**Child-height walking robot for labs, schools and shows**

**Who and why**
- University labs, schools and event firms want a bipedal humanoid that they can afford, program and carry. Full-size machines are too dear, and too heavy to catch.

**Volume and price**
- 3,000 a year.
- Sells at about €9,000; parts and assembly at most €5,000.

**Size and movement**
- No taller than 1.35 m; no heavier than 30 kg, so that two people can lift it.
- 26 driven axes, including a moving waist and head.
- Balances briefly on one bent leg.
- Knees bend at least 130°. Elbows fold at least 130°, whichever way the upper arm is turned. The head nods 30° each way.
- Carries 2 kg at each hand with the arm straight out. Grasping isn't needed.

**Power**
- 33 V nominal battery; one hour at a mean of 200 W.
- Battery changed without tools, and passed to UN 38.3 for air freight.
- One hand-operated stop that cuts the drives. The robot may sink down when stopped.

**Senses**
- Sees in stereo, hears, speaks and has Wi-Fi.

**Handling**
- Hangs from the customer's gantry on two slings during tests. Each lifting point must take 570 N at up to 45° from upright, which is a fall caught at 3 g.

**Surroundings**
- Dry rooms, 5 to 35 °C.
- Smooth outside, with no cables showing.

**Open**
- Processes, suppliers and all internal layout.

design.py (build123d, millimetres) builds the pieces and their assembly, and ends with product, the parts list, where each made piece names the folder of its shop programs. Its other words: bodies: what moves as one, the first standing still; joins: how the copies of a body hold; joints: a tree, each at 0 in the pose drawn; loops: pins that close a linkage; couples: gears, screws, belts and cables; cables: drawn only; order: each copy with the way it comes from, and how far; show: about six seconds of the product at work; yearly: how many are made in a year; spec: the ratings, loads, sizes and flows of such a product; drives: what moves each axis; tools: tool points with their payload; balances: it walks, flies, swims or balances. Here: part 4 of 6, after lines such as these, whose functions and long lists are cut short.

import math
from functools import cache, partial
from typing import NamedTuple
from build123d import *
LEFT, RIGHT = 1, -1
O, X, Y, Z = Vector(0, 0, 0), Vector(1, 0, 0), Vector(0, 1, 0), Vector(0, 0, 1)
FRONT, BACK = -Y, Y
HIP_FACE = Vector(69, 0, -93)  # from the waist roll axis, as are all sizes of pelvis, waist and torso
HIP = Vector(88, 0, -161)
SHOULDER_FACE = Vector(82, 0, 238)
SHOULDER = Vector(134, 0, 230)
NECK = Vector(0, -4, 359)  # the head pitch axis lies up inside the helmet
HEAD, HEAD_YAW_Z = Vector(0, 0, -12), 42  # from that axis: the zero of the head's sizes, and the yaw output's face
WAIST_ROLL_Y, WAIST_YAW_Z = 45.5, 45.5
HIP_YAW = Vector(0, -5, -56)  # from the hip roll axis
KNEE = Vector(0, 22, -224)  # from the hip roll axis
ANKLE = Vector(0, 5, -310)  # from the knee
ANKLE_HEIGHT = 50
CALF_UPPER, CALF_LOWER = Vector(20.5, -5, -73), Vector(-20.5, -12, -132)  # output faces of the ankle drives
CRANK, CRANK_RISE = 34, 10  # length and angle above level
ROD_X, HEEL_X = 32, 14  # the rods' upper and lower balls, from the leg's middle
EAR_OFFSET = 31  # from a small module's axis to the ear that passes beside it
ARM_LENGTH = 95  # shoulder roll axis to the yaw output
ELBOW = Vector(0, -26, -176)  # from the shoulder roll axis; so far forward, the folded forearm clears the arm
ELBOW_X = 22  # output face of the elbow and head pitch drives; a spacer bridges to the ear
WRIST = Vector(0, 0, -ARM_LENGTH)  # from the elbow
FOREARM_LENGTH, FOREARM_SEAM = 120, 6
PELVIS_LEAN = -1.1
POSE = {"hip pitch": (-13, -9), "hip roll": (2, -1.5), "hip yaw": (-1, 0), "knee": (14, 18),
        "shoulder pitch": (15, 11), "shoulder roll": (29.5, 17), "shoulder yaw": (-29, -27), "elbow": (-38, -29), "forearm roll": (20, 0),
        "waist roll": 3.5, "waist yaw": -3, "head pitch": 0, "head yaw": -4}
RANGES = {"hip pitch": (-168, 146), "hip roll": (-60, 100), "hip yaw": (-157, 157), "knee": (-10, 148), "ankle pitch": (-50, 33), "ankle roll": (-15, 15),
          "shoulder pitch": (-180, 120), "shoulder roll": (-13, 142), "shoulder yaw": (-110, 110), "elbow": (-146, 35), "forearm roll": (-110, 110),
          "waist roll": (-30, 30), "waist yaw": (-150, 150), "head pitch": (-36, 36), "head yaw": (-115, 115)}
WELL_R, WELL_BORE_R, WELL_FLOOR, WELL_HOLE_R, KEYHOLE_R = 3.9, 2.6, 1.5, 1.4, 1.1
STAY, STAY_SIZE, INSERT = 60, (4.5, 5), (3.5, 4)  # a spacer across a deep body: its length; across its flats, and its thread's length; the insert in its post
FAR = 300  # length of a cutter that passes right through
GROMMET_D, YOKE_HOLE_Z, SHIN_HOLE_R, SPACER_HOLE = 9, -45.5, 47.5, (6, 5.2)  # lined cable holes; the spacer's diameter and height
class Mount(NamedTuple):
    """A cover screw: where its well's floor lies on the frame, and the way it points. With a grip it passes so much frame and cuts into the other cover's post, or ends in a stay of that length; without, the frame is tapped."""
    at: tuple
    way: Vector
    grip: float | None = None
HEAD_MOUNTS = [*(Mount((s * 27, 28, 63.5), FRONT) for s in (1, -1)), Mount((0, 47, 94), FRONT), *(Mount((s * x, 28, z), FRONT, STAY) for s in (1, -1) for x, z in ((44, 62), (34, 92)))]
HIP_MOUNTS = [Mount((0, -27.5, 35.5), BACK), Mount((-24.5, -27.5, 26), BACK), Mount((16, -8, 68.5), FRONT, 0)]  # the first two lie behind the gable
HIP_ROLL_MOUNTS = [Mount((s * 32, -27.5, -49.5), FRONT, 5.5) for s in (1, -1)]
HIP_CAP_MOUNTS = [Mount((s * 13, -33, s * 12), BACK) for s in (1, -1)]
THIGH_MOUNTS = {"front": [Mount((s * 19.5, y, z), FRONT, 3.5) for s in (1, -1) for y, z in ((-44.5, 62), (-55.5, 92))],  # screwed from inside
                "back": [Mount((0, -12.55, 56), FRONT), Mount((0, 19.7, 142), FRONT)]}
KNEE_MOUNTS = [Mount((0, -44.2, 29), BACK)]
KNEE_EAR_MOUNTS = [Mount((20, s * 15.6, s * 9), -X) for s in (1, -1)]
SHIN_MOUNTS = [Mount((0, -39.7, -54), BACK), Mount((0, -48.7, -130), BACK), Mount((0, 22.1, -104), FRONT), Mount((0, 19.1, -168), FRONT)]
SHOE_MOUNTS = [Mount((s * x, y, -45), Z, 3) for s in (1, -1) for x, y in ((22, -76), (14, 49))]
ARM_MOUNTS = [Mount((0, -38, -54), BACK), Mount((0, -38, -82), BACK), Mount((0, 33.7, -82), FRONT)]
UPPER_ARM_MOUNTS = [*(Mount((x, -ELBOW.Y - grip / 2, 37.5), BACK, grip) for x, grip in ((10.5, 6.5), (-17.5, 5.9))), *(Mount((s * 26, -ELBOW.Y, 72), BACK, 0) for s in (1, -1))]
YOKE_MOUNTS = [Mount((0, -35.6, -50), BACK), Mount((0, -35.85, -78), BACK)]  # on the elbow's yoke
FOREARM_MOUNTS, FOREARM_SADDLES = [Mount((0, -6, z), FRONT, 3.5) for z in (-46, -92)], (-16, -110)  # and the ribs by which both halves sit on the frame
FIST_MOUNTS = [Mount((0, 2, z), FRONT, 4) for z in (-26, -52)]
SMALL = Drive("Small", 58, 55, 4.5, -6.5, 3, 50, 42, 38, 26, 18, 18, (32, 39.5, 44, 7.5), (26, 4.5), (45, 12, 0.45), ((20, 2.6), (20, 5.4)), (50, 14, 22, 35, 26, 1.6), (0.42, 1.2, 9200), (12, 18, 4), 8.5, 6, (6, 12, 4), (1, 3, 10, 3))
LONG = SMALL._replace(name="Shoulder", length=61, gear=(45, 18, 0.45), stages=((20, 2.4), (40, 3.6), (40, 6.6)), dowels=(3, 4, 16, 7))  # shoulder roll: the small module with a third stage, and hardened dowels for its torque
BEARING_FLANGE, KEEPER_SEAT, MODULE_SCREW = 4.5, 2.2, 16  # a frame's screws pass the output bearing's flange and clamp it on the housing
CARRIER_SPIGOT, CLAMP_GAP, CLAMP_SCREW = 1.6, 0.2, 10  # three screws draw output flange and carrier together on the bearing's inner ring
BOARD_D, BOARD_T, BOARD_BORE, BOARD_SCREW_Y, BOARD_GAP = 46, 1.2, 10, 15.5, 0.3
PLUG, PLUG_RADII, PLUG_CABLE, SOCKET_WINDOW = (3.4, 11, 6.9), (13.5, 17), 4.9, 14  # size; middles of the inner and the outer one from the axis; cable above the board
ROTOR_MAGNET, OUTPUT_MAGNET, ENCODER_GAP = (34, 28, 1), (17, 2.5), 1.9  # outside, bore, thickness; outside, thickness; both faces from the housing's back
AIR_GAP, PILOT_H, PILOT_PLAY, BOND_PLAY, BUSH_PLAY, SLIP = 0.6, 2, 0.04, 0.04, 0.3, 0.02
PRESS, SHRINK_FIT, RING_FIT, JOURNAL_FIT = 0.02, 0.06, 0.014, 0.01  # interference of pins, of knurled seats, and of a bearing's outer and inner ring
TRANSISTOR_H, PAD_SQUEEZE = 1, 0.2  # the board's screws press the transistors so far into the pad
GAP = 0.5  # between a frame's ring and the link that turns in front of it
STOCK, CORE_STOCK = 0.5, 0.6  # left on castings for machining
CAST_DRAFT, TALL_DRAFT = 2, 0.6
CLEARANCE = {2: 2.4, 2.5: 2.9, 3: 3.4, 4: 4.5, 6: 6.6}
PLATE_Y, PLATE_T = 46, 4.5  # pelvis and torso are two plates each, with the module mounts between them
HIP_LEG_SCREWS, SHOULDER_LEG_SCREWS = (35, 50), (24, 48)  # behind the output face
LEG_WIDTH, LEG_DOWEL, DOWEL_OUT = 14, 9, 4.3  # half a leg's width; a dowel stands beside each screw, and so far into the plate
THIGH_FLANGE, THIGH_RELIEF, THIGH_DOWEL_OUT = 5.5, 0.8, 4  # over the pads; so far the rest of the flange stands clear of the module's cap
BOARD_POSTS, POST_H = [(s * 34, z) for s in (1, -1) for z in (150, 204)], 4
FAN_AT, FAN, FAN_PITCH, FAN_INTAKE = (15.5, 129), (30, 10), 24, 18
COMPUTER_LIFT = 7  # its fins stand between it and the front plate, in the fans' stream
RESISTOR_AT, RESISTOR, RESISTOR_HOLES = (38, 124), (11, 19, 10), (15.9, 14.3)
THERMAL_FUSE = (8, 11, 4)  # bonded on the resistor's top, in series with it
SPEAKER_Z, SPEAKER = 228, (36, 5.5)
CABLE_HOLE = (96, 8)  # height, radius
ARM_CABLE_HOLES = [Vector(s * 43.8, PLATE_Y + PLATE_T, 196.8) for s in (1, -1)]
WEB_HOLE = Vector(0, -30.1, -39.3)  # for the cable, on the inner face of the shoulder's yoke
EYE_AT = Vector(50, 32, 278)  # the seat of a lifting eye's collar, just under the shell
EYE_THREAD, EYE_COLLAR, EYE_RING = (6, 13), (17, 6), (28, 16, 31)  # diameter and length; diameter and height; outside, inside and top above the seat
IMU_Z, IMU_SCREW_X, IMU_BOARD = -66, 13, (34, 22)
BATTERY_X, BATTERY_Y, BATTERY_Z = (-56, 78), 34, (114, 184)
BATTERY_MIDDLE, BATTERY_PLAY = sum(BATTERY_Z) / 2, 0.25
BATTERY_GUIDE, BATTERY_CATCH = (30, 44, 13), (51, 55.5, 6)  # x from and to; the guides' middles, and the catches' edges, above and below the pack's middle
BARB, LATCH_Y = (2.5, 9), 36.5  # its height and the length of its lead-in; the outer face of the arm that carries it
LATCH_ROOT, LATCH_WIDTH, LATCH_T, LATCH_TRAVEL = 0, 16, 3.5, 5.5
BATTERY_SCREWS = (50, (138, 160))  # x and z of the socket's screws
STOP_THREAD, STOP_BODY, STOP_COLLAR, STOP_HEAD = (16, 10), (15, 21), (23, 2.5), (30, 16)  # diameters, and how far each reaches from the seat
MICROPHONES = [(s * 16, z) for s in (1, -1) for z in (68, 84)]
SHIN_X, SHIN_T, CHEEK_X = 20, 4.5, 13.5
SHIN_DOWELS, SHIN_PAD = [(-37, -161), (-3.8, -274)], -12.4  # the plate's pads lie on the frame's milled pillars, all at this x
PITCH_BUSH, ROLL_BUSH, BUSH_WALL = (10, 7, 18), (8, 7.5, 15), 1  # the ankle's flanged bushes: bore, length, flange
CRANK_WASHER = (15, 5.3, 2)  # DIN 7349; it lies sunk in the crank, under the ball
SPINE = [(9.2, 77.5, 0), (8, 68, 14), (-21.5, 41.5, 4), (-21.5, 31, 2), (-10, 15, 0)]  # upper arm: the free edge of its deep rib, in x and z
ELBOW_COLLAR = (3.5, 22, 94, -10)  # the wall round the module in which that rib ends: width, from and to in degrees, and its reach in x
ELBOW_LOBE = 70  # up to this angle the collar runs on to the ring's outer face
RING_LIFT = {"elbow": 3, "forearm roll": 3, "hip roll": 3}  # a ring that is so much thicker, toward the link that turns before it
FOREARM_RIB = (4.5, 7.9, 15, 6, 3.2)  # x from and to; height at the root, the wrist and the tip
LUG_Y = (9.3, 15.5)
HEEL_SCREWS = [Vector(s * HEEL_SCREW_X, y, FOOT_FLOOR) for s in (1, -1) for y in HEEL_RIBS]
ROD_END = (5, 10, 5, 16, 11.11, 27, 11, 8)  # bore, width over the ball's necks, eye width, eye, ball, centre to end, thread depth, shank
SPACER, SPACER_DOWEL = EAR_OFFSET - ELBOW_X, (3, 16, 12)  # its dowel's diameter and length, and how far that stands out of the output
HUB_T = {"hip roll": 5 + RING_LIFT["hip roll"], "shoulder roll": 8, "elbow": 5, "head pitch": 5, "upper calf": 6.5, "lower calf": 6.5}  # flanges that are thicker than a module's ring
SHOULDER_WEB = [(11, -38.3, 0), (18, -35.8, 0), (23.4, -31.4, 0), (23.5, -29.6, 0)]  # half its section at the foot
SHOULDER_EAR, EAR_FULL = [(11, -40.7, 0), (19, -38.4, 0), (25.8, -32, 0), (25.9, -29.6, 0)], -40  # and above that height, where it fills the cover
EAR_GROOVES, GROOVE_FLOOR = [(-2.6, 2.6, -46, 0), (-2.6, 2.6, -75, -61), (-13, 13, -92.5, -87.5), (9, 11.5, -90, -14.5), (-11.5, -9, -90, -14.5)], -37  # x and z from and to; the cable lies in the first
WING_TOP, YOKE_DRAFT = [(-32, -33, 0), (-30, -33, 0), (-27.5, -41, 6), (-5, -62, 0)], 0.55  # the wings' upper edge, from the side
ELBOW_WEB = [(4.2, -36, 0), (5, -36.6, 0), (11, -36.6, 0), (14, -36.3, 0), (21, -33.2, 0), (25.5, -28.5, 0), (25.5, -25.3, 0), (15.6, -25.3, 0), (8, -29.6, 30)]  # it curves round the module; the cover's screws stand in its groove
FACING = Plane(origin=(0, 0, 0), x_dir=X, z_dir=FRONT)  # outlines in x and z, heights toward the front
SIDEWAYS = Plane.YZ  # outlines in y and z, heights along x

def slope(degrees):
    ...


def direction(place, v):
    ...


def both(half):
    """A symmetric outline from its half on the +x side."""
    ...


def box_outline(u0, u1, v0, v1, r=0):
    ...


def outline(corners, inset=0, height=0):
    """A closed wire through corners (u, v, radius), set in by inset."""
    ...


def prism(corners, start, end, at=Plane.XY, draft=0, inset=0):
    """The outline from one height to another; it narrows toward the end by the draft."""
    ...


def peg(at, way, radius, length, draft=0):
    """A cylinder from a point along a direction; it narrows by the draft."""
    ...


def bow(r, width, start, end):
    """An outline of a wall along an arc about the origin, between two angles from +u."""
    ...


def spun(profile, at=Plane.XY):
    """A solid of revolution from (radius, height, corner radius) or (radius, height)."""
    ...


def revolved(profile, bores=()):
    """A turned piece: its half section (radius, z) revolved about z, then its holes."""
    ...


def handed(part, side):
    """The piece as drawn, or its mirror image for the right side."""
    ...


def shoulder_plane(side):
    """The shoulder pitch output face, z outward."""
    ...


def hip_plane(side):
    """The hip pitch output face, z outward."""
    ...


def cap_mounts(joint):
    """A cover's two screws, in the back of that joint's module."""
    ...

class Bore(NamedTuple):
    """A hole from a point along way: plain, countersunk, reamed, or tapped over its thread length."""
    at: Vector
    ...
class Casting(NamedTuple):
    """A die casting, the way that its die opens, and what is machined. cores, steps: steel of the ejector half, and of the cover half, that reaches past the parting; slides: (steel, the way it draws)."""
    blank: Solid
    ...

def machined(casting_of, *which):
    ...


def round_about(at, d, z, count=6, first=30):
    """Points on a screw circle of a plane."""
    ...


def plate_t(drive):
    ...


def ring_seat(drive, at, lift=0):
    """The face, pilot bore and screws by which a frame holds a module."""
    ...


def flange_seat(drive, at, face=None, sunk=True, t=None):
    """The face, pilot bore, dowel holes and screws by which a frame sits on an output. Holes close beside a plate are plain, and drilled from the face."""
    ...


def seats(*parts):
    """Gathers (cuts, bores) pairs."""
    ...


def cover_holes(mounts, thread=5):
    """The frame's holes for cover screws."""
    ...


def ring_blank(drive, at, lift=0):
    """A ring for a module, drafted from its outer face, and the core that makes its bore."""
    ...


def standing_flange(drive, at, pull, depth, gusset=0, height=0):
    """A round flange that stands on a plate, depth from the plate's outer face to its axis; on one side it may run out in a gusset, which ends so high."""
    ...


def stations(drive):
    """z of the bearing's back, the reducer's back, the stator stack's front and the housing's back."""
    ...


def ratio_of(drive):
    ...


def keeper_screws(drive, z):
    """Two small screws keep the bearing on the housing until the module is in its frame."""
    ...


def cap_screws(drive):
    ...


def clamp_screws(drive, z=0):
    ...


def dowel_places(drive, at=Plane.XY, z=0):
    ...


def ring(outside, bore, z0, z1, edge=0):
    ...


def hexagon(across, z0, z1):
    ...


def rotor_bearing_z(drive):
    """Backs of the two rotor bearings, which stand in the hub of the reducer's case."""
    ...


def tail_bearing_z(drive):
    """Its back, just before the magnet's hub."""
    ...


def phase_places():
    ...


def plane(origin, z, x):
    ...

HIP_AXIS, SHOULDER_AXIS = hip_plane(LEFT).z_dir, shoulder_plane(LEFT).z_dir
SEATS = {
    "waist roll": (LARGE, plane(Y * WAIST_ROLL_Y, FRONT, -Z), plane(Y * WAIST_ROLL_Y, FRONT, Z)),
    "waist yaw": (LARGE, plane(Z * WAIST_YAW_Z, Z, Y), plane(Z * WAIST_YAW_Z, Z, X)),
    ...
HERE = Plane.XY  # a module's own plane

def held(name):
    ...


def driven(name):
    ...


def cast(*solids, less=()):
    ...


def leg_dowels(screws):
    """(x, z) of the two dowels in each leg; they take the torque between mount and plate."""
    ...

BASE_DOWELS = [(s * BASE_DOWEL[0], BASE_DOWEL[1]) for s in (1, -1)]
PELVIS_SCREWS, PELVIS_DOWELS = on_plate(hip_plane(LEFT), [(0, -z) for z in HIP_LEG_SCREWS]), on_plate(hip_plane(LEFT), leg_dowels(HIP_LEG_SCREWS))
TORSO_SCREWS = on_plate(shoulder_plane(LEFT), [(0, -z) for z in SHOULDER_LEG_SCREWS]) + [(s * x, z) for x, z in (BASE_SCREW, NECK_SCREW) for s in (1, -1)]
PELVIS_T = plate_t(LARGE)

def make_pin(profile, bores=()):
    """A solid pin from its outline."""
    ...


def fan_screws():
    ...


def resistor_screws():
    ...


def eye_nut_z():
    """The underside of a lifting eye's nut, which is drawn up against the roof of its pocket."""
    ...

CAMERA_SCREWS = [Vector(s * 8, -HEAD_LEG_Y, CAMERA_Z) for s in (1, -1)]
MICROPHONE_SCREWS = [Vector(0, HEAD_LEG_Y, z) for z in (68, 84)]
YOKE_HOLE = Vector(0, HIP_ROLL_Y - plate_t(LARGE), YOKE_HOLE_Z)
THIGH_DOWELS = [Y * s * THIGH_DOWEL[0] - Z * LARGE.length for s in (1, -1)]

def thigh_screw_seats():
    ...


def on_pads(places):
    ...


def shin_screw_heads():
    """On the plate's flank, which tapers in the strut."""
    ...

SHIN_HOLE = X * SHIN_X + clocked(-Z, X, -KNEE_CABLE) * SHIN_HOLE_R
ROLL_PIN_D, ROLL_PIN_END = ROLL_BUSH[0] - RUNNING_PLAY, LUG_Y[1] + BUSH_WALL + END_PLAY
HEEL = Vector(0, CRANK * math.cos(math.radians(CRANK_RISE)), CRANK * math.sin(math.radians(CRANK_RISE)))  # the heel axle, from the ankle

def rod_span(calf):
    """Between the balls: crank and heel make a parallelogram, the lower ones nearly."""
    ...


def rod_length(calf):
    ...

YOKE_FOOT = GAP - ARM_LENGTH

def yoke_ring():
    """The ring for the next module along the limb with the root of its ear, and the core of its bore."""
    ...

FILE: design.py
def elbow_yoke_casting():
    """An ear on one module's output, and a thick ring for the next module, in whose bore the forearm's flange turns."""
    foot, r, lift, (solids, core) = YOKE_FOOT, SMALL.hub_r, RING_LIFT["forearm roll"], yoke_ring()
    boss = peg(Z * foot, -Z, SMALL.d / 2 + 1.2, lift, CAST_DRAFT) - peg(Z * foot, -Z, SMALL.nose / 2 - CORE_STOCK - 0.3, lift + 1, -3)
    web = prism(both([(r + 8, foot, 0), (r + 7, -r, 30), (r + 3, r + 0.2, r - 0.5)]), 0, 60, FACING) & prism(both(ELBOW_WEB), foot, r + 1, draft=YOKE_DRAFT)
    (face,), holes = flange_seat(SMALL, driven("shoulder roll")[1], t=HUB_T["elbow"])  # sunk between the web's thick edges
    return Casting(cast(*solids, boss, web, less=[core]), Z, foot, *seats(ring_seat(*held("shoulder yaw"), lift), ([face._replace(stock=5.5)], holes), cover_holes(YOKE_MOUNTS, 7.5)))


def make_elbow_yoke():
    return machined(elbow_yoke_casting)


def shoulder_yoke_casting():
    """The whole arm hangs on its ribbed ear, which a slide forms from the front; two wings brace it up to the cable hole, and a lug holds the rear cover."""
    foot, r, t, (solids, core) = YOKE_FOOT, SMALL.hub_r, HUB_T["shoulder roll"], yoke_ring()
    back, top, width = SHOULDER_WEB[-1][1], r + 4, SHOULDER_EAR[-1][0] + 1
    slide = prism([(back, foot, 0), (back - (top - foot) * slope(YOKE_DRAFT), top, 0), (-FAR, top, 0), (-FAR, foot, 0)], -width - 4, width + 4, SIDEWAYS)
    ear = Solid.make_loft([outline(both(half), 0, z) for half, z in ((SHOULDER_WEB, foot), (SHOULDER_EAR, EAR_FULL), (SHOULDER_EAR, top))], ruled=True)
    ear &= prism(both([(width, foot - 5, 0), (width, -8, 30), (r + 2, r + 2, r)]), -back, 45, FACING, CAST_DRAFT)
    grooves = [prism(box_outline(*groove, 1.1), -GROOVE_FLOOR, 45, FACING, -3) for groove in EAR_GROOVES]
    hub = [peg(FRONT * (EAR_OFFSET + t), FRONT, r - 1, 6, -30), peg(FRONT * (EAR_OFFSET - 2), FRONT, SMALL.pilot / 2 - 1.6, t + 3, -CAST_DRAFT)]
    wells = [peg(at, FRONT, WELL_R + 0.6, 6, -3) for at, way, _ in ARM_MOUNTS if way == BACK]  # seats for the front cover's screws
    lug = [prism(box_outline(-7, 7, 29.5, ARM_MOUNTS[-1].at[1] + 0.2, 1), foot, foot + 19, draft=1), prism(box_outline(-7, 7, 20, 31), foot, foot + 4.5, draft=1)]
    wing = [(20, -31.3, 0), (23.4, -31.3, 0), (28, -21.5, 20), (31.4, -9.7, 0), (28.2, -8.5, 0), (25, -16.6, 14), (20, -22, 0)]  # from the ear's edge round the module
    below = prism([*WING_TOP, (WING_TOP[-1][0], foot, 0), (WING_TOP[0][0], foot, 0)], -40, 40, SIDEWAYS)
    wings = [below & prism([(s * u, v, k) for u, v, k in wing], foot, WING_TOP[0][1], draft=YOKE_DRAFT) for s in (1, -1)]
    wings += [prism([(s * u, v, k) for u, v, k in (*wing[:4], (wing[0][0], -6, 0))], foot, foot + plate_t(SMALL) + STOCK, draft=CAST_DRAFT) for s in (1, -1)]  # their roots in the ring
    extras = [], [Bore(Vector(0, SHOULDER_EAR[0][1], WEB_HOLE.Z), BACK, GROMMET_D, t + 4)]
    work = seats(ring_seat(*held("shoulder yaw")), flange_seat(*driven("shoulder roll"), 76, t=t), cover_holes(ARM_MOUNTS, 7.5), extras)
    return Casting(cast(*solids, ear & slide, *lug, *wings, less=[core, *grooves, *hub, *wells]), Z, foot, *work, slides=((slide, FRONT),))


def make_shoulder_yoke():
    return machined(shoulder_yoke_casting)


def spacer_profile():
    r, pilot = SMALL.hub_r, (SMALL.pilot - PILOT_PLAY) / 2
    outside = [(pilot - 0.4, SPACER + PILOT_H), (pilot, SPACER + PILOT_H - 0.4), (pilot, SPACER), (r - 0.4, SPACER), (r, SPACER - 0.4), (r, 0.4), (r - 0.4, 0)]
    return outside, [(SMALL.pilot / 2 + 0.4, 0), (SMALL.pilot / 2, 0.4), (SMALL.pilot / 2, 3), (6.5, 3), (6.5, SPACER + PILOT_H)]


def spacer_bores():
    screws = [Bore(p, -Z, CLEARANCE[3], SPACER + 1) for p in round_about(HERE, SMALL.hub_circle, SPACER)]
    return [*screws, Bore(Vector(SMALL.hub_circle / 2, 0, SPACER), -Z, 3 + PRESS, SPACER + 1, ream=True), Bore(Vector(-SMALL.hub_r, 0, SPACER_HOLE[1]), X, SPACER_HOLE[0], 12)]


def make_spacer():
    """Between an output and an ear; the cable leaves by its cross hole."""
    outside, bore = spacer_profile()
    return revolved(outside + bore, spacer_bores())

def upper_arm_casting():
    """A deep T: its spine runs from the yaw flange into a collar on the elbow's ring. Two holes in the collar let a driver through to the flange's screws."""
    outer, inner = ELBOW_X - GAP, ELBOW_X - SMALL.stand - STOCK
    face, room = driven("shoulder yaw")[1], SMALL.d / 2 + 0.6
    y, top = face.origin.Y, face.origin.Z
    disc, core = ring_blank(*held("elbow"))
    edge = [(-3, 24, 0), (-3, 31.8, 0), (4.5, 35.5, 6), (14, 44, 6), (14, 58, 8), (y - 18, top - 6, 3), (y - 18, top, 0), (y + 18, top, 0), (y + 12, 55, 10), (y + 5.4, 35, 0), (y + 3, 20, 4), (y + 2, 13, 0), (y - 6, 13, 0)]
    plate = prism(edge, outer, 15, SIDEWAYS, CAST_DRAFT)
    ribs = [prism(box_outline(y + u - 2.2, y + u + 2.2, low, top - 1), outer, 3.6, SIDEWAYS, 1) for u, low in ((-12, 64), (12, 60))]
    half = UPPER_ARM_MOUNTS[0].grip / 2 + 0.07
    spine = prism(box_outline(y - half, y + half, 10, top), outer, -30, SIDEWAYS, TALL_DRAFT) & prism([(outer, SPINE[0][1], 0), *SPINE, (outer, SPINE[-1][1], 0)], 0, -40, FACING)
    width, start, end, reach = ELBOW_COLLAR
    collar, lobe, lift = bow(room - 3, width + 3, start, end), bow(room - 3, width + 2.7, start + 1, ELBOW_LOBE), RING_LIFT["elbow"]
    boss = [peg(X * outer, X, SMALL.d / 2 + 1.2, lift, CAST_DRAFT), prism(lobe, outer, outer + lift, SIDEWAYS, CAST_DRAFT), prism(collar, outer, reach, SIDEWAYS, 1)]
    boss.append(prism([(0, 26, 0), (-1.8, 32.8, 0), (-9, 29.6, 0), (-7.6, 25, 0)], outer, 8, SIDEWAYS, 1))  # the collar runs out into the ring
    flange = standing_flange(SMALL, face, -X, outer)
    access = [Bore(Vector(p.X, p.Y, 10), Z, 4, 26) for p in round_about(face, SMALL.hub_circle, 0) if p.X > reach and 0 < p.Y < y]
    hollows = [core, peg(X * outer, X, SMALL.nose / 2 - CORE_STOCK - 0.3, lift + 1, -3), peg(X * inner, -X, room, 45, -TALL_DRAFT)]
    return Casting(cast(disc, plate, flange, spine, *boss, *ribs, less=hollows), -X, -outer, *seats(ring_seat(*held("elbow"), lift), flange_seat(SMALL, face, 62, False), cover_holes(UPPER_ARM_MOUNTS), ([], access)))


def make_upper_arm_frame(side):
    return handed(machined(upper_arm_casting), side)


def forearm_casting():
    """A blade from the forearm roll output into the fist; two deep ribs carry the elbow's moment."""
    t, end, (near, far, root, wrist, tip) = plate_t(SMALL), -FOREARM_LENGTH - 60, FOREARM_RIB
    edge = [(15, -2, 0), (15, -60, 0), (11, -FOREARM_LENGTH + 10, 0), (9, -FOREARM_LENGTH - 14, 0), (9, end, 5)]
    taper = prism(both([(root, -1, 0), (root, -10, 0), (wrist, -FOREARM_LENGTH, 0), (tip, end + 6, 0)]), -20, 20, SIDEWAYS)
    halves = []
    for s in (1, -1):
        wedge = prism(box_outline(-30, 30, -t - 0.4, 0.7), 0, s * 19, FACING, 1)
        halves += [prism(both(edge), 0, s * 2, FACING, 3), peg(Z * 2, -Z, SMALL.hub_r, 10) & wedge]
        halves += [taper & prism(box_outline(k * near, k * far, -2, end + 8), 0, s * (root + 1), FACING, 1.5) for k in (1, -1)]
    fist = [Mount((x, y, z - FOREARM_LENGTH), way, grip) for (x, y, z), way, grip in FIST_MOUNTS]
    cups = [peg((x, 0, z), FRONT, WELL_R + 2.6, grip - y, CAST_DRAFT) for (x, y, z), _, grip in FOREARM_MOUNTS]  # they bring the screws near the front cover
    pins = [peg(at, BACK, WELL_R + 0.2, 14, -1.5) for at, _, _ in FOREARM_MOUNTS]
    (face,), (dowel, *holes) = flange_seat(*driven("forearm roll"))
    dowels = [dowel._replace(at=dowel.at * s, depth=t + 1) for s in (1, -1)]  # one for each arm
    return Casting(cast(*halves, *cups, less=pins), FRONT, 0, [face._replace(depth=PILOT_H + 0.5)], [*dowels, *holes, *cover_holes(FOREARM_MOUNTS + fist)[1]], tuple(pins))


def make_forearm_frame():
    return machined(forearm_casting)


# ---------------------------------------------------------------- electrics
POWER_BOARD, BOARD_CENTRE = (78, 64), (BOARD_POSTS[0][1] + BOARD_POSTS[1][1]) / 2


def make_flat_board(size, holes, pins=(), thickness=1.6):
    with BuildPart() as board:
        with BuildSketch():
            RectangleRounded(*size, 2)
            with Locations(*holes):
                Circle(1.35, mode=Mode.SUBTRACT)
            for x, y, d in pins:
                with Locations((x, y)):
                    Circle(d / 2, mode=Mode.SUBTRACT)
        extrude(amount=thickness)
    return board.part


POWER_HOLES, IMU_HOLES = [(x, z - BOARD_CENTRE) for x, z in BOARD_POSTS], [(s * IMU_SCREW_X, 0) for s in (1, -1)]


POWER_SOCKETS = {"left leg": (12.5, -27, -Z), "right leg": (-12.5, -27, -Z), "waist": (0, -27, -Z), "left arm": (33, 17, X), "right arm": (-33, 17, -X), "neck": (-20, 27, Z),
                 "brake": (25, -27, -Z), "stop": (24, 3, -Z), "battery": (-31, -12, -X)}  # from the board's middle, and the way the cable leaves
BATTERY_PLUG, BATTERY_PINS = (-3, 19, 16, 8), (7.2, 2.8)  # from and to along its cable, width, height; pitch and holes of its XT60 pins
POWER_PINS = [(-POWER_SOCKETS["battery"][0], POWER_SOCKETS["battery"][1] + s * BATTERY_PINS[0] / 2, BATTERY_PINS[1]) for s in (1, -1)]
SPEAKER_SOCKET, COMPUTER_SOCKET, IMU_SOCKET = 27, 23, 7.5  # so far above their boards' middles


def power_socket(name):
    x, z, way = POWER_SOCKETS[name]
    return plane((x, PLATE_Y + PLATE_T + POST_H + 1.6, BOARD_CENTRE + z), BACK, way)


def imu_socket():
    return plane((0, PLATE_Y + PELVIS_T + 3.6, IMU_Z + IMU_SOCKET), BACK, Z)


def make_computer():
    """It stands on its own four spacers, its fins toward the plate."""
    with BuildPart() as computer:
        add(make_flat_board(POWER_BOARD, POWER_HOLES).moved(Pos(0, 0, COMPUTER_LIFT)))
        add([ring(5, 2.7, 0, COMPUTER_LIFT).moved(Pos(*hole)) for hole in POWER_HOLES])
        with Locations((0, -8, COMPUTER_LIFT - 1.5)):
            Box(50, 44, 3)  # processor module
        with Locations((0, -8, COMPUTER_LIFT - 6.5)):
            with GridLocations(3.25, 0, 16, 1):
                Box(1, 44, 7)  # its fins
        with Locations((0, 24, COMPUTER_LIFT - 2.5)):
            with GridLocations(16, 0, 3, 1):
                Box(12, 7, 5)  # sockets
    return computer.part


def make_camera():
    with BuildPart() as camera:
        add(make_flat_board((54, 14), [(p.X, 0) for p in CAMERA_SCREWS]))
        add([peg((s * 19, 0, 1.6), Z, 5.5, 7.5) for s in (1, -1)])
    return camera.part


def make_microphones():
    middle = sum(p.Z for p in MICROPHONE_SCREWS) / 2
    with BuildPart() as array:
        add(make_flat_board((40, 24), [(0, p.Z - middle) for p in MICROPHONE_SCREWS]))
        add([peg((x, z - middle, 1.6), Z, 2.5, 1.5) for x, z in MICROPHONES])
    return array.part


def make_fan():
    """A blower: it draws through its underside and blows along y."""
    side, depth = FAN
    with BuildPart() as fan:
        with BuildSketch():
            RectangleRounded(side, side, 2.5)
            with GridLocations(FAN_PITCH, FAN_PITCH, 2, 2):
                Circle(1.5, mode=Mode.SUBTRACT)
        extrude(amount=depth)
        with BuildSketch(Plane.XY.offset(1)):
            Circle(side / 2 - 1.5)
            Rectangle(FAN_INTAKE + 1, side / 2, align=(Align.CENTER, Align.MIN))
            Circle(6, mode=Mode.SUBTRACT)
        extrude(amount=depth - 2, mode=Mode.SUBTRACT)
        add(peg(O, Z, FAN_INTAKE / 2, 1), mode=Mode.SUBTRACT)
    return fan.part


def make_brake_resistor():
    (width, length, height), (x, y) = RESISTOR, RESISTOR_HOLES
    with BuildPart() as resistor:
        add(prism(box_outline(-width / 2, width / 2, -length / 2, length / 2), 0, height))
        with BuildSketch():
            with Locations((x / 2, -y / 2), (-x / 2, y / 2)):
                Rectangle(5.2, length - y)
                Circle(CLEARANCE[2] / 2, mode=Mode.SUBTRACT)
        extrude(amount=2)  # feet
    return resistor.part


def make_thermal_fuse():
    with BuildPart() as fuse:
        with BuildSketch():
            RectangleRounded(*THERMAL_FUSE[:2], 1)
        extrude(amount=THERMAL_FUSE[2])
    return fuse.part


def make_battery_plug():
    """A right-angle socket on z = 0 with its keyed plug, whose lead leaves along x."""
    start, end, width, height = BATTERY_PLUG
    with BuildPart() as plug:
        add(prism([(-width / 2, 0, 0), (width / 2, 0, 0), (width / 2, height, 0), (2.5 - width / 2, height, 0), (-width / 2, height - 2.5, 0)], start, end, SIDEWAYS))
    return plug.part


def make_grommet():
    """It lines the rear plate's cable hole."""
    r = CABLE_HOLE[1]
    return revolved([(r - 2, -PLATE_T), (r, -PLATE_T), (r + 0.2, 0), (r + 2, 0), (r + 2, 1.2), (r - 1, 1.2), (r - 2, 0)])


def make_small_grommet():
    r = GROMMET_D / 2
    return revolved([(r - 0.4, -SHIN_T), (r, -SHIN_T), (r, 0), (r + 1, 0), (r + 1, 0.6), (r - 0.3, 0.6), (r - 0.8, 0)])


def make_cable_sleeve():
    """It lines a spacer's cross hole."""
    return ring(SPACER_HOLE[0] - BOND_PLAY, SPACER_HOLE[0] - 0.6, 0.3, 11)


def make_speaker():
    d, depth = SPEAKER
    return revolved([(0, 2 - depth), (8, 2 - depth), (8, -1.5), (14, 0), (d / 2, 0), (d / 2, 2), (d / 2 - 2, 2), (5, 0.5), (0, 1)])


def make_stop_button():
    """It latches when struck, and is turned to release it. Its collar stands on z = 0."""
    (d, length), (case, depth), (collar, rim), (head, top) = STOP_THREAD, STOP_BODY, STOP_COLLAR, STOP_HEAD
    return make_pin([(case / 2, -depth), (case / 2, -length), (d / 2, -length), (d / 2, 0), (collar / 2, 0), (collar / 2, rim), (d / 2, rim), (d / 2, top - 9), (head / 2, top - 8), (head / 2, top - 3), (head / 2 - 3, top)])


def make_battery():
    """It slides in from the left. On its front and its back, the barb of a latch arm drops behind a plate's catch; both tabs are pinched, with 5 N, to draw it out."""
    (x0, x1), (z0, z1), y, middle, half = BATTERY_X, BATTERY_Z, BATTERY_Y, BATTERY_MIDDLE, LATCH_WIDTH / 2
    (height, lead), barb, under = BARB, BATTERY_CATCH[0] - BATTERY_PLAY, LATCH_Y - LATCH_T
    pocket = [(LATCH_ROOT, under - 0.5, 0), (x1 + 1, under - LATCH_TRAVEL, 0), (x1 + 1, y + 1, 0), (LATCH_ROOT, y + 1, 0)]
    arm = [(LATCH_ROOT - 16, under, 0), (x1 + 4, under, 1), (x1 + 4, LATCH_Y, 1), (LATCH_ROOT - 8, LATCH_Y, 0), (LATCH_ROOT - 16, y, 0)]
    hook = [(barb - lead, under + 1, 0), (barb, under + 1, 0), (barb, LATCH_Y + height, 0), (barb - 1.5, LATCH_Y + height, 0), (barb - lead, LATCH_Y, 0)]
    with BuildPart() as pack:
        add(prism(box_outline(-y, y, z0, z1, 6), x0, x1, SIDEWAYS))
        chamfer(pack.faces().sort_by(Axis.X)[-1].edges(), 2)
        add(prism(box_outline(-18, 6, middle - 14, middle + 14, 5), x1 - 8, x1 + 1, SIDEWAYS), mode=Mode.SUBTRACT)  # finger grip
        add(peg((x1 - 1, 18, middle + 16), X, 5, 2))  # power button
        add([peg((x1 - 0.6, 18, middle - 6 * k), X, 1.2, 1) for k in range(4)], mode=Mode.SUBTRACT)  # charge lamps
        for s in (1, -1):
            for corners, width, mode in ((pocket, half + 1, Mode.SUBTRACT), (arm, half, Mode.ADD), (hook, BATTERY_CATCH[2], Mode.ADD)):
                add(prism([(u, s * v, r) for u, v, r in corners], middle - width, middle + width), mode=mode)
    return pack.part


def make_battery_socket():
    """Blind-mate socket on the rear plate, against the pack's end."""
    x, middle, fork = BATTERY_X[0], BATTERY_MIDDLE, BATTERY_CATCH[2] + 0.5
    with BuildPart() as socket:
        add(prism(box_outline(x - 9, x, -8, 40), middle - 10, middle + 10))
        add(prism(box_outline(x - 9, -45, 38, PLATE_Y), middle - 15, middle + 15))
        add(prism(box_outline(x, 0, BATTERY_Y, PLATE_Y), middle - fork, middle + fork), mode=Mode.SUBTRACT)  # its foot straddles the idle catch
        add([peg((-BATTERY_SCREWS[0], PLATE_Y, z), -Y, 1.45, 9) for z in BATTERY_SCREWS[1]], mode=Mode.SUBTRACT)
    return socket.part


def make_standoff(d, across, length, thread):
    with BuildPart() as standoff:
        add([hexagon(across, 0, length), peg(O, -Z, d / 2, thread)])
        add(peg(Z * length, -Z, d / 2, thread + 2), mode=Mode.SUBTRACT)
    return standoff.part


def make_lifting_eye():
    """Forged; its collar rises as a cone into the ring. A shim that sets the ring fore and aft goes under the collar as needed, and isn't drawn"""
    (d, length), (collar, rise), (outside, inside, height) = EYE_THREAD, EYE_COLLAR, EYE_RING
    with BuildPart() as eye:
        add(spun([(0, -length), (d / 2 - 0.6, -length), (d / 2, 0.6 - length), (d / 2, 0), (collar / 2, 0), (collar / 2, rise / 2), (d / 2.5, rise), (0, rise)]))
        with Locations(Location((0, 0, height - outside / 2), (0, 90, 0))):
            Torus((outside + inside) / 4, (outside - inside) / 4)
    return eye.part


SIDES = {LEFT: "left", RIGHT: "right"}
FRAMES = {"pelvis": Rotation(0, PELVIS_LEAN, 0)}  # each body's own coordinates, seen from the waist
HINGES = []


def on_side(v, side):
    return Vector(side * Vector(v).X, Vector(v).Y, Vector(v).Z)


def mirrored(at, side):
    """A plane of the left side as it lies on either."""
    return plane(on_side(at.origin, side), on_side(at.z_dir, side), on_side(at.x_dir, side))


def hinge(name, on, moves, at, axis, angle, limits=None, origin=None):
    """Hangs a body on another; at and origin are in the carrier's coordinates."""
    FRAMES[moves] = FRAMES[on] * Location(at) * Location((0, 0, 0), axis, angle) * Location((at if origin is None else origin) - at)
    HINGES.append((name, on, moves, at, axis, limits and [limits[0] - angle, limits[1] - angle]))


def limb_joint(side, name, on, moves, at, axis, origin=None, angle=None):
    word = SIDES[side]
    angle = POSE[name][side == RIGHT] if angle is None else angle
    hinge(f"{word} {name}", on if on in FRAMES else f"{word} {on}", f"{word} {moves}", on_side(at, side), on_side(axis, side) * side, angle, RANGES.get(name), None if origin is None else on_side(origin, side))


def crank_angle(side, calf):
    """The angle at which a crank's rod reaches the heel."""
    word, way = SIDES[side], math.copysign(1, side * calf.X)
    heel = (FRAMES[f"{word} shin"].inverse() * FRAMES[f"{word} foot"] * Location(HEEL + X * way * HEEL_X)).position
    y, z = heel.Y - calf.Y, heel.Z - calf.Z
    span = rod_span(calf) ** 2 - (heel.X - way * ROD_X) ** 2
    return math.degrees(math.atan2(z, y) + math.acos((y * y + z * z + CRANK ** 2 - span) / (2 * CRANK * math.hypot(y, z))))


for name, on, moves, at, axis, origin in (("waist roll", "pelvis", "waist", Y * WAIST_ROLL_Y, Y, O), ("waist yaw", "waist", "torso", Z * WAIST_YAW_Z, Z, O),
                                          ("head pitch", "torso", "neck", NECK, X, NECK), ("head yaw", "neck", "head", Z * HEAD_YAW_Z, Z, HEAD)):
    hinge(name, on, moves, at, axis, POSE[name], RANGES[name], origin)
for side, word in SIDES.items():
    limb_joint(side, "hip pitch", "pelvis", "hip", HIP_FACE, HIP_AXIS, HIP)
    limb_joint(side, "hip roll", "hip", "hip yoke", O, FRONT)
    limb_joint(side, "hip yaw", "hip yoke", "thigh", HIP_YAW, Z, KNEE)
    limb_joint(side, "knee", "thigh", "shin", O, X)
    up = direction(FRAMES[f"{word} shin"].inverse(), Z)  # the ankle keeps the sole level
    limb_joint(side, "ankle pitch", "shin", "ankle cross", ANKLE, X, angle=math.degrees(math.atan2(-up.Y, up.Z)))
    limb_joint(side, "ankle roll", "ankle cross", "foot", O, FRONT, angle=-side * math.degrees(math.asin(up.X)))
    for name, calf in (("upper", CALF_UPPER), ("lower", CALF_LOWER)):
        limb_joint(side, f"{name} calf", "shin", f"{name} crank", Vector(0, calf.Y, calf.Z), X, angle=crank_angle(side, calf))
    limb_joint(side, "shoulder pitch", "torso", "shoulder", SHOULDER_FACE, SHOULDER_AXIS, SHOULDER)
    limb_joint(side, "shoulder roll", "shoulder", "arm", O, FRONT)
    limb_joint(side, "shoulder yaw", "arm", "upper arm", -Z * ARM_LENGTH, Z, ELBOW)
    limb_joint(side, "elbow", "upper arm", "elbow", O, X)
    limb_joint(side, "forearm roll", "elbow", "forearm", WRIST, Z)
STANDING = Location((0, 0, ANKLE_HEIGHT - min(FRAMES[f"{word} foot"].position.Z for word in SIDES.values())))
CARRIER = {name: (on, moves) for name, on, moves, *_ in HINGES}


def spot(on, point):
    return [round(v, 4) for v in (STANDING * FRAMES[on] * Location(Vector(point))).position]


def heading(on, v):
    return [round(c, 6) for c in direction(FRAMES[on], Vector(v))]


# ---------------------------------------------------------------- every copy: its place, its body, its joins and its step in the order
PLACES, BODIES, SCREWS = {}, {name: [] for name in FRAMES}, {}
JOINS, ROTORS, COUPLES, MOTORS, BALLS, LOOPS = [], [], [], {}, [], []
# Every screw that goes into metal has a locking patch on its thread, which isn't drawn
STANDARD = {"sunk": ("Countersunk screw M", "ISO10642 M"), "button": ("Button screw M", "ISO7380 M"), "cap": ("Cap screw M", "ISO4762 M"), "pan": ("Pan screw M", "ISO7045 M"), "tapping": ("Tapping screw ", "TAPPING ")}


def put(piece, on, at=Location()):
    """Notes a copy of a piece on a body, and gives the copy's name."""
    PLACES.setdefault(piece, []).append(STANDING * FRAMES[on] * (at.location if isinstance(at, Plane) else at))
    BODIES.setdefault(on, []).append(f"{piece}-{len(PLACES[piece])}")
    return BODIES[on][-1]


def own(piece, on, side, at=Location()):
    """A copy of a piece that each side has for itself."""
    return put(f"{SIDES[side].capitalize()} {piece}", on, at)


def copies(piece, shape):
    return [place * shape for place in PLACES[piece]]


def step(names, on=None, way=None, travel=70):
    """One step of the order: the copies come from that way of a body."""
    names = [names] if isinstance(names, str) else list(names)
    return {"put": names, **({"from": heading(on, way), "travel": travel} if on else {})}


def group(name, steps, *way):
    return [{"group": name, "steps": steps}, step(f"@{name}", *way)]


def join(a, b, how):
    JOINS.append([a, b, how])


def screws(kind, d, length, on, points, way):
    """Screws whose heads bear at the points and whose shanks point along way; gives their step."""
    piece = f"{STANDARD[kind][0]}{d}x{length}"
    SCREWS[piece] = f"{STANDARD[kind][1]}{d}x{length}"
    return step([put(piece, on, Plane(origin=p, z_dir=-way)) for p in points], on, -way, length + 2)


def bearing(piece, outer_on, outer_at, inner_on, inner_at):
    return put(f"{piece} outer ring", outer_on, outer_at), put(f"{piece} inner ring", inner_on, inner_at)


def seat_of(joint, side):
    """A joint's name, module size, and both its bodies with the module's plane in each."""
    drive, fixed, moving = SEATS[joint]
    name = joint if joint in CARRIER else f"{SIDES[side]} {joint}"
    holder, turned_link = CARRIER[name][::-1 if joint in ("hip yaw", "head yaw") else 1]  # thigh and head hold their own yaw modules
    return name, drive, holder, mirrored(fixed, side), turned_link, mirrored(moving, side)


def module(joint, side=LEFT):
    """Builds a joint module aside; gives its group. The long one has the small one's output bearing, and its motor and cap further back."""
    name, drive, on, at, moves, out = seat_of(joint, side)
    plain, spin, back, ratio = SMALL if drive is LONG else drive, f"{name} rotor", stations(drive)[3], ratio_of(drive)
    size, rear, ahead, behind = plain.name, at.offset(plain.length - drive.length), (on, at.z_dir), (on, -at.z_dir)
    FRAMES[spin] = FRAMES[on]
    housing, case, tube = put(f"{drive.name} housing", on, at), put(f"{drive.name} reducer case", on, at), put(f"{drive.name} cable tube", moves, out)
    carrier, sun = put(f"{drive.name} reducer carrier", moves, out), put(f"{drive.name} reducer sun", spin, at)
    output, bush = put(f"{drive.name} output flange", moves, out), put(f"{size} cable bush", moves, out)
    stator, cap = (put(f"{size} {part}", on, rear) for part in ("stator", "module cap"))
    shaft, rotor = (put(f"{size} {part}", spin, rear) for part in ("rotor shaft", "rotor"))
    outer, inner = bearing(f"{size} output bearing", on, at, moves, out)
    pair = [bearing(f"{size} rotor bearing", on, at.offset(z), spin, at.offset(z)) for z in rotor_bearing_z(drive)]
    tail = bearing(f"{size} tail bearing", spin, at.offset(tail_bearing_z(drive)), moves, out.offset(tail_bearing_z(drive)))
    fast = put("Rotor encoder magnet", spin, at.offset(back + ENCODER_GAP))
    hub, slow = (put(f"{size} {part}", moves, out.offset(back + ENCODER_GAP)) for part in ("magnet hub", "output encoder magnet"))
    d, length, proud = SPACER_DOWEL if joint in ("elbow", "head pitch") else drive.dowels[1:]
    dowels = [put(f"Dowel {d}x{length}", moves, out.location * Pos(p)) for p in dowel_places(drive, z=proud - length)]
    flat = at.location * Pos(0, 0, back - BOARD_GAP) * Rotation(180, 0, 0)
    board, pad = put("Driver board", on, flat), put("Heat pad", on, flat * Pos(0, 0, BOARD_T + TRANSISTOR_H - PAD_SQUEEZE))
    sockets = [*(put("Bus connector", on, flat * Pos(r, 0, BOARD_T)) for r in PLUG_RADII), *(put("Phase socket", on, flat * Pos(p)) for p in phase_places())]
    for socket in sockets:
        join(socket, board, "solder")
    for a, b in ((inner, output), (case, housing), *((dowel, output) for dowel in dowels), *((i, shaft) for _, i in pair)):
        join(a, b, "press")
    for a, b in ((stator, housing), (rotor, shaft), (sun, shaft), (tube, output), (bush, output), (fast, shaft), (hub, tube), (slow, hub), (pad, cap), (tail[0], shaft), (tail[1], tube), *((o, case) for o, _ in pair)):
        join(a, b, "glue")
    ROTORS.append({"name": spin, "type": "hinge", "on": on, "moves": spin, "at": spot(on, at.origin), "axis": heading(on, next(h[4] for h in HINGES if h[0] == name))})
    COUPLES.append({"follows": spin, "drive": name, "ratio": ratio if on == CARRIER[name][0] else -ratio, "between": [sun, carrier], "unit": True})
    MOTORS[name] = (drive, [stator, rotor])
    steps = [step(housing), step([case, carrier, sun], *behind),
             *group(f"{name} output", [step(output), step([outer, inner], *behind, 15), step([*dowels, bush], *ahead, 15), step(tube, *behind, 15)], *ahead),
             screws("sunk", drive.screw, CLAMP_SCREW, moves, [out.from_local_coords(p) for p in clamp_screws(drive)], -out.z_dir),
             screws("cap", 2, 8, on, [at.from_local_coords(p) for p in keeper_screws(drive, -drive.stand - KEEPER_SEAT)], -at.z_dir),
             *group(f"{name} rotor set", [step(shaft), step(rotor, *ahead, 25), step(pair[1], *ahead, 25), step(pair[0], *ahead, 25), step(fast, *behind, 10)], *behind, 40),
             step(tail, *behind, 15), step(stator, *behind), step(hub, *behind, 10), step(slow, *behind, 10),
             *group(f"{name} cap", [step(cap), step(pad, *ahead, 10), *group(f"{name} board", [step(board), step(sockets[0], *behind, 10), step(sockets[1:], *behind, 10)], *ahead, 15),
                                    screws("pan", 2, 5, on, [at.from_local_coords((0, s * BOARD_SCREW_Y, back - BOARD_GAP)) for s in (1, -1)], -at.z_dir)], *behind, 15),
             screws("cap", 2, 8, on, [at.from_local_coords(p) for p in cap_screws(drive)], at.z_dir)]
    return {"group": f"{name} module", "steps": steps}


def mount_module(joint, side=LEFT, sideways=None):
    """A module goes into its frame's ring from behind, or sideways and then forward, and is screwed from the front."""
    name, drive, on, at, _, _ = seat_of(joint, side)
    move = step(f"@{name} module", on, -at.z_dir)
    if sideways is not None:
        move = {"put": move["put"], "path": [heading(on, -at.z_dir * (drive.stand + 5)), heading(on, on_side(sideways, side) * 90)]}
    lift = RING_LIFT.get(joint, 0)
    return [module(joint, side), move, screws("sunk", drive.screw, 20 if lift else MODULE_SCREW, on, round_about(at, drive.circle, lift - GAP), -at.z_dir)]


def lined_spacer(on, at):
    spacer = put("Spacer", on, at)
    mouth = plane(at.from_local_coords((-SMALL.hub_r, 0, SPACER_HOLE[1])), at.x_dir, at.z_dir)
    return group(f"{on} spacer", [step(spacer), glued("Cable sleeve", spacer, on, -at.x_dir, mouth)], on, at.z_dir, 20)


def bolt_on(frame, joint, side=LEFT):
    """A frame, or a group that holds it, goes on an output, over the spacer if there is one."""
    _, drive, _, _, on, at = seat_of(joint, side)
    spacer = SPACER if joint in ("elbow", "head pitch") else 0
    steps = lined_spacer(on, at) if spacer else []
    points = round_about(at, drive.hub_circle, spacer + HUB_T.get(joint, plate_t(drive)))
    pull = {"hip pitch": BACK, "hip yaw": BACK, "head yaw": -X, "shoulder yaw": -X * side}.get(joint)
    kind = "sunk" if pull is None else "cap"
    if kind == "cap":  # their heads bear on the flange's drafted back
        points = [p + at.z_dir * slope(TALL_DRAFT) * (drive.hub_r - (p - at.origin).dot(pull)) for p in points]
    length = 20 if spacer else 16 if joint in ("hip roll", "shoulder roll") else 12 if joint in HUB_T else 14 if pull == BACK else 2 * drive.screw + 4
    fixing = screws(kind, drive.screw, length, on, points, -at.z_dir)
    if joint == "shoulder yaw":  # they come in from the side, between flange and collar
        fixing = {"put": fixing["put"], "path": [heading(on, at.z_dir * (length + 2)), heading(on, pull * 70)]}
    return [*steps, step(frame, on, at.z_dir, 12), fixing]


def cover_screws(mounts, on, side=LEFT, at=O, length=6):
    steps = []
    for point, way, grip in mounts:
        head = on_side(Vector(point) + at - way * WELL_FLOOR, side)
        steps.append(screws("button", 2.5, length, on, [head], on_side(way, side)) if grip in (None, STAY) else screws("tapping", 2.2, 16 if grip > 5 else 13 if grip else 9.5, on, [head], on_side(way, side)))
    return steps


def with_stays(cover, mounts, on):
    """A front cover gets its inserts, and a stay in each."""
    tips = [plane(Vector(at) + way * grip, -way, X) for at, way, grip in mounts if grip == STAY]
    inserts = [put("Insert M2.5", on, tip) for tip in tips]
    JOINS.extend([insert, cover, "press"] for insert in inserts)
    return [step(cover), step(inserts, on, BACK, 10), step([put("Cover stay", on, tip) for tip in tips], on, BACK, 10)]


def inner_screws(mounts, on, side=LEFT):
    """Screws whose heads bear on the frame, and which cut into a cover's posts."""
    return [screws("tapping", 2.2, 9.5, on, [on_side(point, side)], on_side(way, side)) for point, way, _ in mounts]


def covers(name, on, mounts, side, at=O, length=6):
    """A front and a back cover and their screws."""
    halves = [step(own(f"{name} {word}", on, side, Location(at)), on, pull) for word, pull in (("front", FRONT), ("back", BACK))]
    return halves + cover_screws(mounts, on, side, at, length)


def glued(piece, base, on, way, at=Location()):
    panel = put(piece, on, at)
    join(panel, base, "glue")
    return step(panel, on, way, 60)


def plate_screws(on, points, y):
    return screws("sunk", 4, 10, on, [Vector(x, y, z) for x, z in points], -Y * math.copysign(1, y))


def doweled(frame, on, places, at=Plane.XY):
    """Dowels are pressed into both flats of a frame."""
    steps = []
    for way in (FRONT, BACK):
        points = [at.from_local_coords((x, 0, z)) + way * (PLATE_Y + DOWEL_OUT) for x, z in places]
        steps.append(pressed_dowels(frame, on, points, way))
    return steps


def pressed_dowels(frame, on, tips, way, piece="Dowel 4x10"):
    pins = [put(piece, on, Plane(origin=tip, z_dir=-way)) for tip in tips]
    JOINS.extend([pin, frame, "press"] for pin in pins)
    return step(pins, on, way, 12)

def trunk():
    outer, steps = PLATE_Y + PELVIS_T, []
    steps += [step(put("Pelvis rear plate", "pelvis")), *mount_module("waist roll"), *bolt_on(put("Waist yoke", "waist"), "waist roll"), *mount_module("waist yaw", sideways=X)]
    for side, word in SIDES.items():
        mount = put("Hip mount", "pelvis", hip_plane(side))
        steps += group(f"{word} hip mount", [step(mount), *doweled(mount, "pelvis", leg_dowels(HIP_LEG_SCREWS), hip_plane(side)), *mount_module("hip pitch", side)], "pelvis", FRONT, 110)
    socket = put("Bus connector", "pelvis", imu_socket())
    join(socket, "Inertial board-1", "solder")
    steps += [plate_screws("pelvis", PELVIS_SCREWS, outer), step(put("Inertial board", "pelvis", plane((0, outer + 2, IMU_Z), Y, -X)), "pelvis", BACK),
              step(socket, "pelvis", BACK, 15), screws("button", 2.5, 6, "pelvis", [Vector(x, outer + 3.6, IMU_Z) for x, _ in IMU_HOLES], FRONT)]
    seat = plane(FRONT * WAIST_ROLL_Y, BACK, X)
    rings, plate, pivot = bearing("Waist bearing", "waist", seat, "pelvis", seat), put("Pelvis front plate", "pelvis"), put("Waist pivot", "pelvis", plane(FRONT * outer, BACK, X))
    join(rings[0], "Waist yoke-1", "press"), join(pivot, plate, "press")
    steps += [step(rings, "pelvis", FRONT, 15), *group("pelvis front", [step(plate), step(pivot, "pelvis", FRONT, 15)], "pelvis", FRONT, 20), plate_screws("pelvis", PELVIS_SCREWS, -outer)]

    outer = PLATE_Y + PLATE_T
    steps += [*bolt_on(put("Torso base", "torso"), "waist yaw"), *doweled("Torso base-1", "torso", BASE_DOWELS), step(put("Torso plate", "torso"), "torso", BACK)]
    steps += [glued("Small grommet", "Torso plate-1", "torso", BACK, plane(p, BACK, X)) for p in ARM_CABLE_HOLES]
    # A dab of epoxy keeps each nut in its pocket until the lifting eye is screwed in.
    steps += [glued("Nut M6", "Torso plate-1", "torso", FRONT, plane((side * EYE_AT.X, EYE_AT.Y, eye_nut_z()), Z, Y)) for side in SIDES]
    for side, word in SIDES.items():
        mount = put("Shoulder mount", "torso", shoulder_plane(side))
        steps += group(f"{word} shoulder mount", [step(mount), *doweled(mount, "torso", leg_dowels(SHOULDER_LEG_SCREWS), shoulder_plane(side)), *mount_module("shoulder pitch", side)], "torso", FRONT, 110)
    steps += [*group("neck post", [step(put("Neck post", "torso")), *mount_module("head pitch")], "torso", Z), plate_screws("torso", TORSO_SCREWS, outer),
              step(put("Battery socket", "torso"), "torso", FRONT), screws("button", 2.5, 12, "torso", [Vector(-BATTERY_SCREWS[0], PLATE_Y - 8, z) for z in BATTERY_SCREWS[1]], BACK),
              step(put("Torso plate", "torso", Rotation(0, 0, 180)), "torso", FRONT), plate_screws("torso", TORSO_SCREWS, -outer)]
    for piece, way, lift, length in (("Power board", BACK, 0, 6), ("Computer", FRONT, COMPUTER_LIFT, 14)):
        steps += [step(put(piece, "torso", plane(way * (outer + POST_H) + Z * BOARD_CENTRE, way, -X * way.Y)), "torso", way),
                  screws("button", 2.5, length, "torso", [way * (outer + POST_H + lift + 1.6) + Vector(x, 0, z) for x, z in BOARD_POSTS], -way)]
    sockets = [put("Battery connector" if name == "battery" else "Bus connector", "torso", power_socket(name)) for name in POWER_SOCKETS]
    JOINS.extend([socket, "Power board-1", "solder"] for socket in sockets)
    steps += [step(sockets, "torso", BACK, 15), step([put("Fan", "torso", plane((s * FAN_AT[0], -outer, FAN_AT[1]), FRONT, X)) for s in (1, -1)], "torso", FRONT),
              screws("button", 2.5, 14, "torso", [Vector(x, -outer - FAN[1], z) for x, z in fan_screws()], BACK),
              step(put("Brake resistor", "torso", plane((RESISTOR_AT[0], outer, RESISTOR_AT[1]), BACK, X)), "torso", BACK),
              screws("cap", 2, 8, "torso", [Vector(x, outer + 2, z) for x, z in resistor_screws()], FRONT),
              glued("Thermal fuse", "Brake resistor-1", "torso", BACK, plane((RESISTOR_AT[0], outer + RESISTOR[2], RESISTOR_AT[1]), BACK, X)), glued("Speaker", "Torso plate-1", "torso", BACK, plane((0, outer, SPEAKER_Z), BACK, X)),
              glued("Grommet", "Torso plate-1", "torso", BACK, plane((0, outer, CABLE_HOLE[0]), BACK, X))]
    return steps


def head():
    aside = [step(put("Head frame", "head")), *mount_module("head yaw"), *bolt_on(put("Neck yoke", "neck"), "head yaw")]
    steps = [{"group": "head frame", "steps": aside}, *bolt_on("@head frame", "head pitch")]
    for piece, points, way in (("Camera", CAMERA_SCREWS, FRONT), ("Microphone array", MICROPHONE_SCREWS, BACK)):
        steps += [step(put(piece, "head", plane((points[0] + points[1]) / 2, way, X)), "head", way), screws("button", 2.5, 5, "head", [p + way * 1.6 for p in points], -way)]
    front, back = put("Helmet front", "head"), put("Helmet back", "head")
    steps += [*group("helmet front", [*with_stays(front, HEAD_MOUNTS, "head"), glued("Visor", front, "head", BACK)], "head", FRONT, 110), step(back, "head", BACK, 90), *cover_screws(HEAD_MOUNTS, "head", length=5)]
    return steps + [glued(f"{word.capitalize()} ear cap", front, "head", X * side) for side, word in SIDES.items()]


def rod(side, name, calf):
    """A rod between a crank and the heel axle."""
    word, way = SIDES[side], X * math.copysign(1, side * calf.X)
    on, crank, foot = f"{word} {name} rod", f"{word} {name} crank", f"{word} foot"
    top, bottom = Y * CRANK + way * ROD_X, HEEL + way * HEEL_X
    a, b = (FRAMES[crank] * Location(top)).position, (FRAMES[foot] * Location(bottom)).position
    along = (a - b).normalized()
    FRAMES[on] = plane(b, along, direction(FRAMES[crank], Y).cross(along).cross(along).normalized()).location
    span, start = rod_span(calf), (rod_span(calf) - rod_length(calf)) / 2
    bar, nuts = put(f"{name.capitalize()} rod", on, Pos(0, 0, start)), [put("Thin nut M5", on, Pos(0, 0, z)) for z in (ROD_END[5], span - ROD_END[5] - 2.7)]
    ends = [put("Rod end", on, Rotation(0, 180, 0)), put("Rod end", on, Pos(0, 0, span))]
    balls = [put("Rod end ball", body, Location(at) * Rotation(0, 0, 90)) for body, at in ((foot, bottom), (crank, top))]
    BALLS.append({"name": on, "type": "ball", "on": crank, "moves": on, "at": spot(crank, top), "axis": heading(crank, X), "range": {"tilt": [-8, 8], "lean": [-8, 8], "turn": [-60, 60]}})
    LOOPS.append({"between": [on, foot], "type": "ball", "at": spot(foot, bottom), "axis": heading(foot, X)})
    steps = [step(bar), step(nuts[0], on, -Z, 20), step(nuts[1], on, Z, 20), step([ends[0], balls[0]], on, -Z, 20), step([ends[1], balls[1]], on, Z, 20)]
    reach = way * (ROD_END[1] / 2)
    return [*group(on, steps, crank, way, 30), step(put("Thin nut M5", crank, plane(top + reach, way, Y)), crank, way, 10), screws("button", 5, 16, foot, [bottom + reach], -way)]


def foot(side):
    """Foot, ankle cross and shoe, built aside."""
    word = SIDES[side]
    on, cross = f"{word} foot", f"{word} ankle cross"
    frame, post, axle = put("Foot frame", on), put("Heel post", on), put("Heel axle", on, plane(HEEL, X, Y))
    block, pin, washer = put("Ankle cross", cross, plane(O, X, -Z)), put("Ankle roll pin", cross, plane(O, Y, X)), put("Washer M4", cross, plane(Y * ROLL_PIN_END, Y, X))
    join(axle, post, "press"), join(pin, block, "press")
    steps = [step(frame)]
    for s in (1, -1):
        bush = put("Ankle roll bush", on, plane(Y * s * LUG_Y[1], Y * s, X))
        join(bush, frame, "press")
        steps.append(step(bush, on, Y * s, 9))
    steps += [step(block, on, Z, 30), step(pin, on, FRONT, 40), step(washer, on, BACK, 5), screws("button", 4, 8, cross, [Y * (ROLL_PIN_END + 1)], FRONT),
              *group(f"{word} heel", [step(post), step(axle, on, X, 25)], on, Z, 30), screws("sunk", 4, 16, on, HEEL_SCREWS, Z), step(put("Shoe", on), on, Z),
              screws("tapping", 2.2, 13, on, [at for at, _, _ in SHOE_MOUNTS], Z), glued("Sole", frame, on, -Z)]
    return steps


def shin_group(side):
    """The two plates close on the ankle cross inside the shoe; the calf's modules and rods follow."""
    word, out = SIDES[side], X * side
    shin, foot_steps = f"{word} shin", foot(side)
    plates, off = [], heading(shin, -out * PITCH_BUSH[1])
    for piece, s in (("shin frame", 1), ("shin plate", -1)):
        plate, bush = own(piece, shin, side), put("Ankle pitch bush", shin, plane(ANKLE + out * s * CHEEK_X, -out * s, Y))
        join(bush, plate, "press")
        plates.append([step(plate), step(bush, shin, -out * s, 10)])
    plates[0].append(pressed_dowels(f"{word.capitalize()} shin frame-1", shin, [on_side(p - X * DOWEL_OUT, side) for p in on_pads(SHIN_DOWELS)], -out))
    grommet = glued("Small grommet", f"{word.capitalize()} shin frame-1", shin, -out, plane(on_side(SHIN_HOLE, side) - out * SHIN_T, -out, Y))
    steps = [*plates[0], grommet, {"group": f"{word} foot", "steps": foot_steps}, {"put": [f"@{word} foot"], "path": [off, heading(shin, -Z * 70)]},
             {"group": f"{word} shin plate", "steps": plates[1]}, {"put": [f"@{word} shin plate"], "path": [off, heading(shin, Z * 40), heading(shin, -out * 60)]},
             screws("sunk", 4, 16, shin, [on_side(p, side) for p in shin_screw_heads()], out)]
    for joint in ("upper calf", "lower calf"):
        on, at = seat_of(joint, side)[4:]
        crank, pin = put("Crank", on, at), put("Crank pin", on, at.location * Pos(-CRANK, 0, 0))
        washer = put("Crank washer", on, at.location * Pos(-CRANK, 0, HUB_T[joint] - CRANK_WASHER[2]))
        join(pin, crank, "press")
        steps += [*mount_module(joint, side), {"group": on, "steps": [step(crank), step(pin, on, -at.z_dir, 25)]}, *bolt_on(f"@{on}", joint, side), step(washer, on, at.z_dir, 20)]
    return {"group": shin, "steps": [*steps, *rod(side, "upper", CALF_UPPER), *rod(side, "lower", CALF_LOWER)]}


def leg(side):
    word, out = SIDES[side], X * side
    hip, yoke, thigh, shin = (f"{word} {name}" for name in ("hip", "hip yoke", "thigh", "shin"))
    steps = [*bolt_on(own("hip bracket", hip, side), "hip pitch", side), *mount_module("hip roll", side), *covers("hip", hip, HIP_MOUNTS + cap_mounts("hip roll"), side, length=5)]
    at = mirrored(held("hip yaw")[1], side)
    mount, tips = put("Thigh mount", thigh, at), [at.from_local_coords(p) - Z * THIGH_DOWEL_OUT for p in THIGH_DOWELS]
    aside = [step(mount), pressed_dowels(mount, thigh, tips, -Z, "Dowel 3x10"), *mount_module("hip yaw", side), *bolt_on(own("hip yoke", yoke, side), "hip yaw", side), step(own("thigh frame", thigh, side), thigh, -Z, 20),
             glued("Small grommet", f"{word.capitalize()} hip yoke-1", yoke, FRONT, plane(YOKE_HOLE, FRONT, X)),
             screws("cap", 4, 14, thigh, [on_side(p, side) for p in thigh_screw_seats()], Z), *mount_module("knee", side)]
    return [*steps, {"group": thigh, "steps": aside}, *bolt_on(f"@{thigh}", "hip roll", side), shin_group(side), *bolt_on(f"@{shin}", "knee", side),
            *covers("hip yoke", yoke, HIP_ROLL_MOUNTS, side), step(own("hip cap", yoke, side), yoke, FRONT), *cover_screws(HIP_CAP_MOUNTS, yoke, side),
            step(own("thigh front", thigh, side), thigh, FRONT), *inner_screws(THIGH_MOUNTS["front"], thigh, side),
            step(own("thigh back", thigh, side), thigh, BACK), *cover_screws(THIGH_MOUNTS["back"], thigh, side, length=5), step(put("Knee cover", thigh), thigh, FRONT), *cover_screws(KNEE_MOUNTS, thigh, side, length=5),
            *covers("shin", shin, SHIN_MOUNTS, side, length=5), step(own("knee ear", shin, side), shin, out), *cover_screws(KNEE_EAR_MOUNTS, shin, side),
            glued(f"{word.capitalize()} shin panel", f"{word.capitalize()} shin front-1", shin, FRONT),
            step(own("knee cap", thigh, side), thigh, -out, 30),
            *({"put": screw["put"], "path": [heading(thigh, -out * 24), heading(thigh, FRONT * 110)]} for screw in cover_screws(cap_mounts("knee"), thigh, side, length=5))]
